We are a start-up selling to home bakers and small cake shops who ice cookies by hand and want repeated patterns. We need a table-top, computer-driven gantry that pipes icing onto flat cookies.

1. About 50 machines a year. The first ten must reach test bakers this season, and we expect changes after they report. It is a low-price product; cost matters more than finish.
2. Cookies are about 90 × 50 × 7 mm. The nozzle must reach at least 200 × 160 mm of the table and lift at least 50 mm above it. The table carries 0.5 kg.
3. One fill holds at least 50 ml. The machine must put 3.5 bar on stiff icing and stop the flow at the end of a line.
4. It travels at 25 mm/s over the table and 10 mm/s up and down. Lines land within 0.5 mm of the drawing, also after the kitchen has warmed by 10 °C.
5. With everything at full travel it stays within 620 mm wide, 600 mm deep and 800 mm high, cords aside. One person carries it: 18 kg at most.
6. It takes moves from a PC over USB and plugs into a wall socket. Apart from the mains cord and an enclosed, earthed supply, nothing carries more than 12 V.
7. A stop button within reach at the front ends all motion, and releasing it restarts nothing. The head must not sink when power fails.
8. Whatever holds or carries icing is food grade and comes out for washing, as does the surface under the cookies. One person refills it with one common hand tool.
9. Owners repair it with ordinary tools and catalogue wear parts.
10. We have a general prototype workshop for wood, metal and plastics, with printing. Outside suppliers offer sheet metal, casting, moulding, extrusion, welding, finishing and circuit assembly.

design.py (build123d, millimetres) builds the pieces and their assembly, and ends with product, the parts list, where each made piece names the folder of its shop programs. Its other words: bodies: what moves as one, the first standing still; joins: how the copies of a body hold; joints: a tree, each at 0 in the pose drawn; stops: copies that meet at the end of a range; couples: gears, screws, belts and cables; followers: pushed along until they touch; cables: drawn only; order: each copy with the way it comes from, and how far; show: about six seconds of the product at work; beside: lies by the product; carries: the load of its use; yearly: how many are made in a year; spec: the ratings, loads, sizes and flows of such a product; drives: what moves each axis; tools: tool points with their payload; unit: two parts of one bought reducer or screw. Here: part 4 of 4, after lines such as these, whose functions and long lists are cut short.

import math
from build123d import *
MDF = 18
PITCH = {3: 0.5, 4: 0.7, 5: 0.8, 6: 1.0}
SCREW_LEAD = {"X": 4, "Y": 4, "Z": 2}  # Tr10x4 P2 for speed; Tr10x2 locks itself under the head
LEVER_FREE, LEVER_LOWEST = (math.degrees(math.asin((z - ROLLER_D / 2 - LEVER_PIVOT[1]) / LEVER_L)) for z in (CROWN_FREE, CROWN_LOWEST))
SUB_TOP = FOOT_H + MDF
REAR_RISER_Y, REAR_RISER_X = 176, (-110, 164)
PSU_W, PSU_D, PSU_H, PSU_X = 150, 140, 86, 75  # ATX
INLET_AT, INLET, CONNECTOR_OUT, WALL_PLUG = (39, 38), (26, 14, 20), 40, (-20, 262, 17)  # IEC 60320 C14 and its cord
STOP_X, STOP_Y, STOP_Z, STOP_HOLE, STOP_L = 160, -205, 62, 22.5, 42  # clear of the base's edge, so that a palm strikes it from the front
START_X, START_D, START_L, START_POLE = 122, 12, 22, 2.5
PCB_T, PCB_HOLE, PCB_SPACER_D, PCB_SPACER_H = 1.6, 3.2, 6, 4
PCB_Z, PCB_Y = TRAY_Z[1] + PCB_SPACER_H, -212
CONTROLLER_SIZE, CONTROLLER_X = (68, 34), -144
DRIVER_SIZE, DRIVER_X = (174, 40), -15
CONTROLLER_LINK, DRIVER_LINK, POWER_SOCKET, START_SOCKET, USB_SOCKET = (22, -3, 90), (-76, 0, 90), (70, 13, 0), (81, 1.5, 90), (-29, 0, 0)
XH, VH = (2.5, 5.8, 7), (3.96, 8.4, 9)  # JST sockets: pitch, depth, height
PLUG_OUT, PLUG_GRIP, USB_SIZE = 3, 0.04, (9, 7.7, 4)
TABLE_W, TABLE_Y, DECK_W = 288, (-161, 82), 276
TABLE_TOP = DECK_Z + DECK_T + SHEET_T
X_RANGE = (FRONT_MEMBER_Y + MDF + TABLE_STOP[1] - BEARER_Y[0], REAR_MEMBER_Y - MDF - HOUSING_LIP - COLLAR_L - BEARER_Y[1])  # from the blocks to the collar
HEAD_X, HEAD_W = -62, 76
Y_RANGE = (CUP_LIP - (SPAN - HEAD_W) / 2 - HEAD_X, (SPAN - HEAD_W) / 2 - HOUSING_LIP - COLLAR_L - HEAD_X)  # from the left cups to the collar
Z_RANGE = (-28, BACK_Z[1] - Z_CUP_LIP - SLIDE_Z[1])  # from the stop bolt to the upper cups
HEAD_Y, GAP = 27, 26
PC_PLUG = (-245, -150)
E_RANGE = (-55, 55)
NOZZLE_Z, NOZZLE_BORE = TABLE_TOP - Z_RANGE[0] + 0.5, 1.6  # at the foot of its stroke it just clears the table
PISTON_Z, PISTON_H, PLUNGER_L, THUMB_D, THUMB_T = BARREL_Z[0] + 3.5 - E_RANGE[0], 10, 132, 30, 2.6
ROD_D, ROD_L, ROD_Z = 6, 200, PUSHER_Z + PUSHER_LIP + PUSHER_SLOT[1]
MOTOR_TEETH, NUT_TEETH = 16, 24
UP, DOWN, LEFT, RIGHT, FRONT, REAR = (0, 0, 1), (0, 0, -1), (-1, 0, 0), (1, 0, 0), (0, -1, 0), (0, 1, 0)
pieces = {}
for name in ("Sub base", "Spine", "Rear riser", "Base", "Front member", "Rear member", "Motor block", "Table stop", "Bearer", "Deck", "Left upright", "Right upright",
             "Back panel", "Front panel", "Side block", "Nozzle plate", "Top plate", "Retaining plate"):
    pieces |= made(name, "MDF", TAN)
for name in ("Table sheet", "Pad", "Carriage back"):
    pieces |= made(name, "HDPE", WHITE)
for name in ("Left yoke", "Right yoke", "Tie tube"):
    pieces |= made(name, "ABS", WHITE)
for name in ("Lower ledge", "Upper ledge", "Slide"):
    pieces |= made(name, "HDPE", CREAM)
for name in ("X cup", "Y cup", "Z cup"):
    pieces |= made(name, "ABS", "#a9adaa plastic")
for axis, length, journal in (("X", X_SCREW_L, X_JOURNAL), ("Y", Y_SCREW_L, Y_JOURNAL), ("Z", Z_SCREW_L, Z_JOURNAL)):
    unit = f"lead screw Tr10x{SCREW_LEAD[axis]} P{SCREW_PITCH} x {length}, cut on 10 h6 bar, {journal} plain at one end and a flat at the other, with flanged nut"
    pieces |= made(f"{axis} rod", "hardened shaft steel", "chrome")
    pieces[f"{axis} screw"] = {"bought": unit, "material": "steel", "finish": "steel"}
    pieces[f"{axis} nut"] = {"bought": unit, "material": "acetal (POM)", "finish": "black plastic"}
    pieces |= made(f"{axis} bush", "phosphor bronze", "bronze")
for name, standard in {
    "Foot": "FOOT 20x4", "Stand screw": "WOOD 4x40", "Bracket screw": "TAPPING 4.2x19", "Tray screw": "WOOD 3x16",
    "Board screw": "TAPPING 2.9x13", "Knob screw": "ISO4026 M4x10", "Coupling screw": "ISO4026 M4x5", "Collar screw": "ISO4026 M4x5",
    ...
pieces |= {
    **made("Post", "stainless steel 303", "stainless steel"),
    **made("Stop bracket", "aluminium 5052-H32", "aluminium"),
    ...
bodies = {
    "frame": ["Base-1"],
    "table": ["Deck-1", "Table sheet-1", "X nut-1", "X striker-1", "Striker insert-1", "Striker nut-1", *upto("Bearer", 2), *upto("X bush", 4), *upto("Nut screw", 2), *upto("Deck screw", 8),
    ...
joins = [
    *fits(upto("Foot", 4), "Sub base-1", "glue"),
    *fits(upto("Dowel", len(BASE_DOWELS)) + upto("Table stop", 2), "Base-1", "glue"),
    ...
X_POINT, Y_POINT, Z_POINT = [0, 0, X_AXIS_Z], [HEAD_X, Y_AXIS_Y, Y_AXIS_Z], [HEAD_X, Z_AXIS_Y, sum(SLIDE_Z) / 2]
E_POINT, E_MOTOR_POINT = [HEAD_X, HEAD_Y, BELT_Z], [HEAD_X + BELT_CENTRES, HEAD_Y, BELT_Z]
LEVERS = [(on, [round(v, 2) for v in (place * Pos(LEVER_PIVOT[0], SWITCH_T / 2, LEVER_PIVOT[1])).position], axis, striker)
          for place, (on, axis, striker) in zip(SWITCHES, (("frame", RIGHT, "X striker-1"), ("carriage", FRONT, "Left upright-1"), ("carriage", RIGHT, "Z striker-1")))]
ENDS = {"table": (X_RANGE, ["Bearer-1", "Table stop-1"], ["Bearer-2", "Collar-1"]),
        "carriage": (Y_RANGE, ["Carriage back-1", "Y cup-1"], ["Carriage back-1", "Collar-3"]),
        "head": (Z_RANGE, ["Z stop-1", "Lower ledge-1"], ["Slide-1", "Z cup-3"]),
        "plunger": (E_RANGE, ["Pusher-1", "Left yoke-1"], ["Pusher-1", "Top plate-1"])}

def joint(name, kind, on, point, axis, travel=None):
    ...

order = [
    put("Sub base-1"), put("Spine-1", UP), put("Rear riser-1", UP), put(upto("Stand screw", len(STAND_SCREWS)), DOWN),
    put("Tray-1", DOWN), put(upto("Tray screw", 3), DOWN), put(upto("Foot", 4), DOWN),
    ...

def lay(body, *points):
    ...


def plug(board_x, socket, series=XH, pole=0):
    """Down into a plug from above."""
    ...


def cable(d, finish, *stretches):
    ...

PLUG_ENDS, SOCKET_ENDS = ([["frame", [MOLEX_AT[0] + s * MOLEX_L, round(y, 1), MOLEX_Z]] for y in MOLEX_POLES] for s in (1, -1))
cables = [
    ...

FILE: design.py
    cable(2.4, "yellow plastic", [[*SOCKET_ENDS[0], LEFT]], lay("frame", (9, -131, 31), (14, -117, 42), (60, -110, 52), (135, -118, 60)), [["frame", [STOP_X + 5, STOP_Y + STOP_L, STOP_Z], FRONT]]),
    cable(2.4, "yellow plastic", [["frame", [STOP_X - 5, STOP_Y + STOP_L, STOP_Z], REAR]], lay("frame", (140, -142, 58), (90, -142, 50), (58, -175, 52)), plug(DRIVER_X, POWER_SOCKET, VH, -VH[0] / 2)),

    cable(2.4, "black plastic", [[*SOCKET_ENDS[1], LEFT]], lay("frame", (7, -150, 29), (12, -168, 36), (46, -184, 46)), plug(DRIVER_X, POWER_SOCKET, VH, VH[0] / 2)),
    *(cable(1.6, "blue plastic", [["frame", [START_X + s * START_POLE, STOP_Y + START_L, STOP_Z], REAR]], lay("frame", (114, -173 + s, 60 + s), (96, -182 + s, 56 + s), (74, -203 + s, 46)),
            plug(DRIVER_X, START_SOCKET, pole=s * XH[0] / 2)) for s in (-1, 1)),
    cable(7, "black rubber", [["frame", list(WALL_PLUG), RIGHT]], lay("frame", (40, 264, 19), (92, 256, 44)),
          [["frame", [PSU_X + INLET_AT[0], REAR_RISER_Y - MDF / 2 + CONNECTOR_OUT, SUB_TOP + INLET_AT[1]], FRONT]]),
    cable(3.5, "black rubber", [["frame", [CONTROLLER_X + USB_SOCKET[0] - USB_SIZE[0] / 2 - 21, PCB_Y, PCB_Z + PCB_T + USB_SIZE[2] / 2], LEFT]],
          lay("frame", (-222, -207, 14), (-241, -186, 6)), [["frame", [*PC_PLUG, 4], REAR]]),
]

product = {
    "name": "Cookie icing gantry",
    "yearly": 50,
    "pieces": pieces,
    "bodies": bodies,
    "joins": joins,
    "joints": [
        joint("table", "slide", "frame", X_POINT, REAR, X_RANGE),
        joint("carriage", "slide", "frame", Y_POINT, RIGHT, Y_RANGE),
        joint("head", "slide", "carriage", Z_POINT, UP, Z_RANGE),
        joint("plunger", "slide", "head", E_POINT, UP, E_RANGE),
        joint("x spindle", "hinge", "frame", X_POINT, REAR),
        joint("y spindle", "hinge", "frame", Y_POINT, RIGHT),
        joint("z spindle", "hinge", "carriage", Z_POINT, UP),
        joint("drive nut", "hinge", "head", E_POINT, UP),
        joint("e spindle", "hinge", "head", E_MOTOR_POINT, UP),
        *(joint(f"{axis} lever", "hinge", on, point, way, (0, round(LEVER_FREE - LEVER_LOWEST, 1))) for axis, (on, point, way, _) in zip("xyz", LEVERS)),
    ],
    "stops": [{"joint": name, "at": end, "between": pair} for name, (travel, *pairs) in ENDS.items() for end, pair in zip(travel, pairs)],
    "couples": [
        *({"follows": f"{axis.lower()} spindle", "drive": drive, "ratio": -360 / SCREW_LEAD[axis], "between": [f"{axis} screw-1", f"{axis} nut-1"], "unit": True}
          for axis, drive in zip("XYZ", ("table", "carriage", "head"))),
        {"follows": "drive nut", "drive": "plunger", "ratio": -360 / PITCH[ROD_D], "between": ["Drive nut-1", "Plunger rod-1"]},
        {"follows": "e spindle", "drive": "drive nut", "between": ["Motor pulley-1", "Nut pulley-1"], "belt": "Belt-1", "ratio": NUT_TEETH / MOTOR_TEETH},
    ],
    "followers": [{"joint": f"{axis} lever", "between": [f"Switch lever-{n}", striker], "toward": -1} for n, (axis, (*_, striker)) in enumerate(zip("xyz", LEVERS), 1)],
    # A motor gives 0.32 N m an ampere: 0.24 at 0.75 A, and on 12 V still 0.2 at the table's 375 rpm. The ratings keep 30% in hand.
    # Table and carriage, Tr10x4 at 42%: 130 N at speed, 155 at rest. Head, Tr10x2 at 27%: 200 N, against a weight of 22.
    # Plunger, 0.55 A, belt 1.5:1 and M6 at 17%: 280 N. The rod runs in food-grade grease (NSF H1), renewed whenever it is wiped.
    # On fresh grease it stalls at 410 N, 7.4 bar in the barrel; 8.6 is allowed.
    "drives": [
        {"joint": name, "by": [f"Motor-{n}", f"Rotor-{n}"], "rated": rated, "peak": peak, "speed": speed}
        for n, (name, rated, peak, speed) in enumerate((("table", 90, 155, 25), ("carriage", 90, 155, 25), ("head", 140, 200, 10), ("plunger", 195, 280, 2)), 1)
    ],
    "tools": [{"on": "Nozzle-1", "at": [HEAD_X, HEAD_Y, NOZZLE_Z], "payload_kg": 0.1}, {"on": "Table sheet-1", "at": [0, sum(TABLE_Y) / 2, TABLE_TOP], "payload_kg": 0.5}],
    "carries": [{"on": ["Table sheet-1"], "newtons": 5}],
    "beside": ["PC plug-1", "Mains plug-1"],
    "cables": cables,
    "order": order,
    "show": [
        {"move": {"head": 20}, "seconds": 0.5},
        {"move": {"table": 79, "carriage": 121}, "seconds": 1.2},
        {"move": {"head": -18.5}, "seconds": 0.7},
        {"move": {"carriage": 171, "plunger": -8}, "seconds": 0.7},
        {"move": {"table": 115, "plunger": -14}, "seconds": 0.6},
        {"move": {"carriage": 121, "plunger": -22}, "seconds": 0.7},
        {"move": {"table": 79, "plunger": -28}, "seconds": 0.6},
        {"move": {"head": 20, "plunger": -26}, "seconds": 0.6},
        {"move": {"table": 0, "carriage": 0}, "seconds": 1.2},
    ],
    # The plunger's rated force on the syringe's bore makes 3.5 bar.
    "spec": {"grams": 15500, "volts": 12, "watts": 40,
             "flows": [{"of": "icing", "bar": 3.5, "in": [HEAD_X, HEAD_Y, PISTON_Z - 5], "out": [HEAD_X, HEAD_Y, NOZZLE_Z + 1], "bore": 1.5}]},
}
